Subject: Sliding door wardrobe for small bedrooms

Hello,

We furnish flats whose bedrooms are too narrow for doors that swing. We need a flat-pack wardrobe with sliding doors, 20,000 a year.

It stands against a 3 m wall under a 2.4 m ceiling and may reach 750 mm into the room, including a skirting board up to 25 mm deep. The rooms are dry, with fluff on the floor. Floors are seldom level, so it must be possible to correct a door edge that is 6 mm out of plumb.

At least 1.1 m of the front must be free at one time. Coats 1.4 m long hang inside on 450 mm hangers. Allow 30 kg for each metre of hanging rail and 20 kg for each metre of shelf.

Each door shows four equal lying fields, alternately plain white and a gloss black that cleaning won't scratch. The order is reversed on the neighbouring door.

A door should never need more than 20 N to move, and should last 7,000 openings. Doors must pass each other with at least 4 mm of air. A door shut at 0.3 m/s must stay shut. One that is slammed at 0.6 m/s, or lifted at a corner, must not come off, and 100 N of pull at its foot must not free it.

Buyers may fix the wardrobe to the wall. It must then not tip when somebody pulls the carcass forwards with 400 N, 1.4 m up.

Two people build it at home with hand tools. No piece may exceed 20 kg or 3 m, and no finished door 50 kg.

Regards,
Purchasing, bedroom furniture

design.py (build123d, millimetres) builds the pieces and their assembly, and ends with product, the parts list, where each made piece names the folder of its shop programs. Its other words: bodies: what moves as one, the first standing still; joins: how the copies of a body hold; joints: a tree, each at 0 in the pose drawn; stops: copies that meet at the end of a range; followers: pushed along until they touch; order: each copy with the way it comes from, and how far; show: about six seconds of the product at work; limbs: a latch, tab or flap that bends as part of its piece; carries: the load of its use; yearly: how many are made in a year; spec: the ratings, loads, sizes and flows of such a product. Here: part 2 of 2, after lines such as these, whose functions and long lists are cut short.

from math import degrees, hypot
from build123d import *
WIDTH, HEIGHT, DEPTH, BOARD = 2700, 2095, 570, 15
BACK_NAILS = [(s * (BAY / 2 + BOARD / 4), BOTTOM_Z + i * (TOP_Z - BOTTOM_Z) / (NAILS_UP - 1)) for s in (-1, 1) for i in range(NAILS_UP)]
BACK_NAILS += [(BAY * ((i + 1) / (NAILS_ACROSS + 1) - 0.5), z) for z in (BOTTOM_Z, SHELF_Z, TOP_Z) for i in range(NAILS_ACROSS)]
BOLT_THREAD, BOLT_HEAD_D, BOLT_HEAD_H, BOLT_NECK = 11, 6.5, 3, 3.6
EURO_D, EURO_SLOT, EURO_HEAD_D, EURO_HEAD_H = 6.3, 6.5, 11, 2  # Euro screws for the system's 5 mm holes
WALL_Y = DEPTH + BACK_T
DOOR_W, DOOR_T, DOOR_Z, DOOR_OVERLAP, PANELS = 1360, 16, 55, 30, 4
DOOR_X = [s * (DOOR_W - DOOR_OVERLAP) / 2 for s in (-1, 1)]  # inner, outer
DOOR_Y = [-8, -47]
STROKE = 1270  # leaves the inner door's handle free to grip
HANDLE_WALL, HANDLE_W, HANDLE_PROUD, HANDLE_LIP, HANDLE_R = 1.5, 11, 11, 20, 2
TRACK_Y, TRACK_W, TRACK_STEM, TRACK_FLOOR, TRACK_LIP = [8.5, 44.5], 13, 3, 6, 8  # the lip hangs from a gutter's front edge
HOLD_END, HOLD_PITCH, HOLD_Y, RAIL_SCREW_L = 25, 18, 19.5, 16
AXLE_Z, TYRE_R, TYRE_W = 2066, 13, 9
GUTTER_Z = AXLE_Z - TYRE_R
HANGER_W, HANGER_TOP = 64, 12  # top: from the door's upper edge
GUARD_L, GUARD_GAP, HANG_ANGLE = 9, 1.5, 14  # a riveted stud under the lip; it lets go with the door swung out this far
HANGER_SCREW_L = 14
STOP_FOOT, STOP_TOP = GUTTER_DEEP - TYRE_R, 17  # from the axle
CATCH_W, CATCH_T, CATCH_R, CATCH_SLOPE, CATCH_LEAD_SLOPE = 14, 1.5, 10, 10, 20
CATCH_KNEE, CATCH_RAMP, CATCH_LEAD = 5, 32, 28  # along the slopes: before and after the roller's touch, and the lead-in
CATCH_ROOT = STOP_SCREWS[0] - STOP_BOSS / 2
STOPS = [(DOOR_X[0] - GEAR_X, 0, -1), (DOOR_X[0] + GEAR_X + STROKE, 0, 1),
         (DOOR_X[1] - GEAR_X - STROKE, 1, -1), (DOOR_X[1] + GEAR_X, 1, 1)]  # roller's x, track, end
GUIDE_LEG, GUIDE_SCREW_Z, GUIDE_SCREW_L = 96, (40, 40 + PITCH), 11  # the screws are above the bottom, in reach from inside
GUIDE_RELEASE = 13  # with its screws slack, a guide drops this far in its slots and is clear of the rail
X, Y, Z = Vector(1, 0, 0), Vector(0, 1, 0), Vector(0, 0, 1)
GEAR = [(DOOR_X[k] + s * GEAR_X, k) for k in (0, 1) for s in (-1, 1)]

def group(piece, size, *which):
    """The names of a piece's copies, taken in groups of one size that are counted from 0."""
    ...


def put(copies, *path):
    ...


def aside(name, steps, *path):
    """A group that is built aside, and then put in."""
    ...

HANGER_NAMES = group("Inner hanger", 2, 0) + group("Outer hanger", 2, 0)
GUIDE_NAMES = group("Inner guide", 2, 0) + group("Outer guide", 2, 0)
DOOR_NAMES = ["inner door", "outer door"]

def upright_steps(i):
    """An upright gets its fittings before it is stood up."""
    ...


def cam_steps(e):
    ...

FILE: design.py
def carcass_steps():
    """Bay by bay from the left; then backs, wall brackets and rails."""
    steps = upright_steps(0)
    for b in range(3):
        for n in ((1, 2), (3, 4), ())[b]:
            steps += aside(f"plinth {n}", [{"put": [f"Plinth-{n}"]}, put([f"Glide-{8 + n}"], -50 * Z)], 1500 * X)
        steps += [put([f"{piece}-{b + 1}"], 2000 * X) for piece in ("Bottom", "Shelf", "Top")]
        steps += cam_steps(2 * b) + upright_steps(b + 1) + cam_steps(2 * b + 1)
    return steps + [
        put(group("Plinth screw", 12, 0), 60 * Z, -700 * Y),
        *[put([f"Back-{b + 1}"], 100 * Y) for b in range(3)], put(group("Back nail", len(BACK_NAILS), 0, 1, 2), 100 * Y),
        put(group("Wall bracket", 2, 0), 100 * Z), put(group("Bracket screw", 4, 0), 100 * Z),
        put(["Top rail-1"], 120 * Z), put(group("Rail screw", 6, 0), 100 * Z),
        put(group("Rail plate", 6, 0), -30 * Z, -700 * Y), put(group("Rail bolt", 18, 0), 100 * Z),
        put(["Bottom rail-1"], -100 * Y), put(group("Rail screw", 6, 1, 2), -100 * Y),
        put(group("Hanging rail", 3, 0), 40 * Z, -400 * Y)]


def leaf_steps(k):
    steps = [{"put": group("Glass carrier", 2, k)}, put(group("Tape", 6, k), -50 * Y), put(group("Pane", 2, k), -50 * Y),
             put(group("White panel", 2, k), 50 * Y),
             put(group("Handle profile", 1, 2 * k), -50 * X), put(group("Handle profile", 1, 2 * k + 1), 50 * X),
             put(group("Profile screw", 16, k) + group("Seam plate", 3, k) + group("Adjuster", 2, k), 50 * Y),
             put(group("Plate screw", 6, k), 50 * Y)]
    for n in (2 * k + 1, 2 * k + 2):
        # The tyre is moulded onto the bearing, not pushed on
        roller = [{"put": [f"Inner ring-{n}", f"Outer ring-{n}"]}, put([f"Tyre-{n}"], -30 * Y)]
        steps += aside(f"hanger {n}", [{"put": [HANGER_NAMES[n - 1]]}, put([f"Axle-{n}", f"Guard-{n}"], 50 * Y),
                                       *aside(f"roller {n}", roller, 50 * Y), put([f"Axle spacer-{n}"], 50 * Y),
                                       put([f"Axle clip-{n}"], 50 * Z)], 150 * Y)
    return steps + [put(group("Hanger screw", 12, k), 150 * Y)]


def door_steps(k):
    """A door is hooked on with its foot held out, and swings in as it rolls home. Then come its stops, and its guides from the free side."""
    leaf, hang = aside(DOOR_NAMES[k], leaf_steps(k), 35 * X, 100 * Z, -400 * Y)
    steps = [leaf, hang | {"lead": -35 * 360 / HANG_ANGLE, "at": [0, TRACK_Y[k], GUTTER_Z + TYRE_W / 2]}]
    for n in (2 * k + 1, 2 * k + 2):
        steps += aside(f"stop {n}", [{"put": [f"End stop-{n}"]}, put([f"Buffer-{n}"], -50 * Z)], 100 * Z)
    steps += [put(group("Catch spring", 2, k), 100 * Z), put(group("Stop screw", 4, k), 100 * Z)]
    for n in ((0, 1), (3, 2))[k]:
        steps += aside(f"guide {n + 1}", [{"put": [GUIDE_NAMES[n]]}, put([f"Guide cap-{n + 1}"], 150 * Z)],
                       -GUIDE_RELEASE * Z, 4 * Y, (150 * (1 - 2 * k) - GEAR[n][0]) * X, -200 * Y)
    screws = group("Lock screw", 4, k)  # from inside, with the door slid open
    door = [c for c in door_copies(k) + group("Outer ring", 2, k) + group("Tyre", 2, k) if c not in screws]
    return steps + [put(screws, 100 * Y) | {"aside": dict.fromkeys(door, (STROKE - 100) * (1 - 2 * k) * X)}]


def door_copies(k):
    counts = {"White panel": 2, "Glass carrier": 2, "Tape": 6, "Pane": 2, "Handle profile": 2, "Profile screw": 16, "Seam plate": 3,
              "Plate screw": 6, "Adjuster": 2, "Hanger screw": 12, "Axle": 2, "Inner ring": 2, "Axle clip": 2, "Guard": 2,
              "Axle spacer": 2, "Guide cap": 2, "Lock screw": 4}
    return [c for piece, n in counts.items() for c in group(piece, n, k)] + HANGER_NAMES[2 * k:2 * k + 2] + GUIDE_NAMES[2 * k:2 * k + 2]


def made(material, finish, *names, **more):
    return {name: {"folder": name.lower().replace(" ", "_"), "material": material, "finish": finish, **more} for name in names}


def bought(what, *names, **more):
    return {name: {"bought": what, **more} for name in names}


def euro_screw(name, length, finish):
    return bought(f"Euro screw {EURO_D} x {length}, flat head {EURO_HEAD_D} x {EURO_HEAD_H}, for a 5 mm hole", name, material="steel",
                  finish=finish, grams=3, threads=[{"male": True, "d": EURO_D, "pitch": -2, "from": [0, 0, 0], "to": [0, 0, -length]}])


product = {
    "name": "Two-door sliding wardrobe",
    "yearly": 20000,
    "pieces": {
        **made("MDF", "white paint", "Left side", "Right side", "White panel", "Plinth"),
        **made("MDF", "light grey paint", "Partition", "Top", "Bottom", "Back", "Shelf", "Glass carrier"),
        **made("aluminium 6063-T6", "aluminium", "Handle profile", "Top rail", "Bottom rail"),
        **made("mild steel S235", "zinc steel", "Inner hanger", "Rail plate"),
        **made("structural steel S355", "zinc steel", "Outer hanger"),
        **made("mild steel S235", "blackened steel", "Inner guide", "Outer guide"),
        **made("galvanised steel DX51D", "zinc steel", "Seam plate", "Wall bracket"),
        **made("mild steel S235", "chrome", "Hanging rail"),
        **made("zinc", "chrome", "Rail cup"),
        **made("acetal (POM)", "white plastic", "Tyre"),
        **made("acetal (POM)", "black plastic", "Guide cap", "End stop"),
        **made("zinc", "zinc steel", "Adjuster"),
        **made("spring steel", "blackened steel", "Catch spring"),
        **made("rubber NBR", "black rubber", "Buffer"),
        **made("cold-heading steel C10C", "zinc steel", "Axle", "Guard", set=True),
        # The lacquer is on the pane's rear, and the front is bare glass
        **bought("black lacquered glass 1354 x 508 x 3, edges ground, safety film on the whole rear", "Pane",
                 material="glass", finish="black paint", grams=5230),
        **bought("double-sided foam mirror tape 19 x 1, 1300 long", "Tape", material="foam", finish="black rubber", grams=3),
        **bought("cam housing 15 x 12", "Cam", material="zinc", finish="zinc steel", grams=6),
        **bought("cam bolt 34, wood thread 6 x 11 for a 5 mm hole", "Cam bolt", material="steel", finish="zinc steel", grams=9,
                 threads=[{"male": True, "d": 6, "pitch": -2, "from": [0, 0, 0], "to": [0, 0, -BOLT_THREAD]}]),
        **bought("fluted beech dowel 8 x 30", "Dowel", material="beech", finish="beech", grams=1),
        **bought("floor glide nail 1.6 x 15 with a plastic head 13 x 2", "Glide", material="steel", finish="black plastic", grams=0.5),
        **bought("wire nail 1.2 x 20, flat head", "Back nail", material="steel", finish="zinc steel", grams=0.2),
        **bought("BEARING 698", "Inner ring", "Outer ring"),
        **bought("bearing spacer ring 8.1 x 11 x 2", "Axle spacer", material="steel", finish="zinc steel", grams=0.7),
        **bought("DIN6799 7", "Axle clip"),
        **euro_screw("Hanger screw", HANGER_SCREW_L, "zinc steel"),
        **euro_screw("Lock screw", GUIDE_SCREW_L, "blackened steel"),
        **bought("WOOD 4x40", "Plinth screw"),
        **bought("WOOD 4x13", "Cup screw"),
        **bought("WOOD 4x12", "Profile screw"),
        **bought("TAPPING 3.5x16", "Bracket screw"),
        **bought(f"TAPPING 3.5x{RAIL_SCREW_L}", "Rail screw", finish="blackened steel"),
        **bought("TAPPING 3.5x9.5", "Plate screw"),
        # Both are bought with a thread-locking patch
        **bought("ISO4762 M4x40", "Stop screw"),
        **bought("ISO4762 M4x25", "Rail bolt"),
    },
    "bodies": {"carcass": ["Left side-1"], **{name: door_copies(k) for k, name in enumerate(DOOR_NAMES)},
               **{f"roller {n}": [f"Outer ring-{n}", f"Tyre-{n}"] for n in range(1, 5)}},

    "joins": [
        *[[tape, f"{piece}-{n + 1}", "glue"] for n in range(4) for tape in group("Tape", 3, n) for piece in ("Glass carrier", "Pane")],
        *[[f"Tyre-{n}", f"Outer ring-{n}", "overmould"] for n in range(1, 5)],
        *[[f"{stud}-{n + 1}", name, "stake"] for n, name in enumerate(HANGER_NAMES) for stud in ("Axle", "Guard")],
        *[[f"Guide cap-{n + 1}", name, "snap"] for n, name in enumerate(GUIDE_NAMES)],
        *[[f"Hanging rail-{b + 1}", cup, "rests"] for b in range(3) for cup in group("Rail cup", 2, b)],
    ],
    "joints": [
        *[{"name": name, "type": "slide", "on": "carcass", "moves": name, "at": [DOOR_X[k], TRACK_Y[k], AXLE_Z],
           "axis": [1 - 2 * k, 0, 0], "range": [0, STROKE]} for k, name in enumerate(DOOR_NAMES)],
        *[{"name": f"roller {n + 1}", "type": "hinge", "on": DOOR_NAMES[k], "moves": f"roller {n + 1}",
           "at": [x, TRACK_Y[k], AXLE_Z], "axis": [0, 1 - 2 * k, 0]} for n, (x, k) in enumerate(GEAR)],
    ],
    # A range ends where the roller first touches its buffer; a knock squeezes the rubber about 10 mm further
    "stops": [{"joint": DOOR_NAMES[n // 2], "at": at, "between": [f"Tyre-{n + 1}", f"Buffer-{n + 1}"]}
              for n, at in enumerate((0, STROKE, STROKE, 0))],
    "limbs": [{"name": f"catch {n + 1}", "of": f"Catch spring-{n + 1}", "range": [0, 4.5],
               "box": [[-CATCH_RAMP - 2 * CATCH_LEAD, -CATCH_W, 0], [CATCH_ROOT, CATCH_W, 2 * TYRE_R]],
               "at": [x + end * CATCH_ROOT, TRACK_Y[k], AXLE_Z + STOP_TOP + CATCH_T / 2], "axis": [0, end, 0]}
              for n, (x, k, end) in enumerate(STOPS)],
    "followers": [{"joint": f"catch {n}", "between": [f"catch {n}", f"Tyre-{n}"], "toward": -1} for n in range(1, 5)],

    "order": carcass_steps() + door_steps(0) + door_steps(1),
    "show": [{"move": {name: travel, **{f"roller {2 * k + n}": degrees(travel / TYRE_R) for n in (1, 2)}}, "seconds": 1.5}
             for k, name in enumerate(DOOR_NAMES) for travel in (STROKE, 0)],
    "carries": [{"on": group("Shelf", 3, 0), "newtons": 3 * 200}, {"on": group("Hanging rail", 3, 0), "newtons": 3 * 300}],
    # It stands by itself, and is also fixed to the wall by its two brackets; the wall's screws and plugs are left out
    "spec": {"size": [WIDTH, WALL_Y - DOOR_Y[1] + DOOR_T + HANDLE_PROUD, HEIGHT + HANGER_TOP],
             "loads": [{"joint": name, "newtons": 200} for name in DOOR_NAMES]},
}
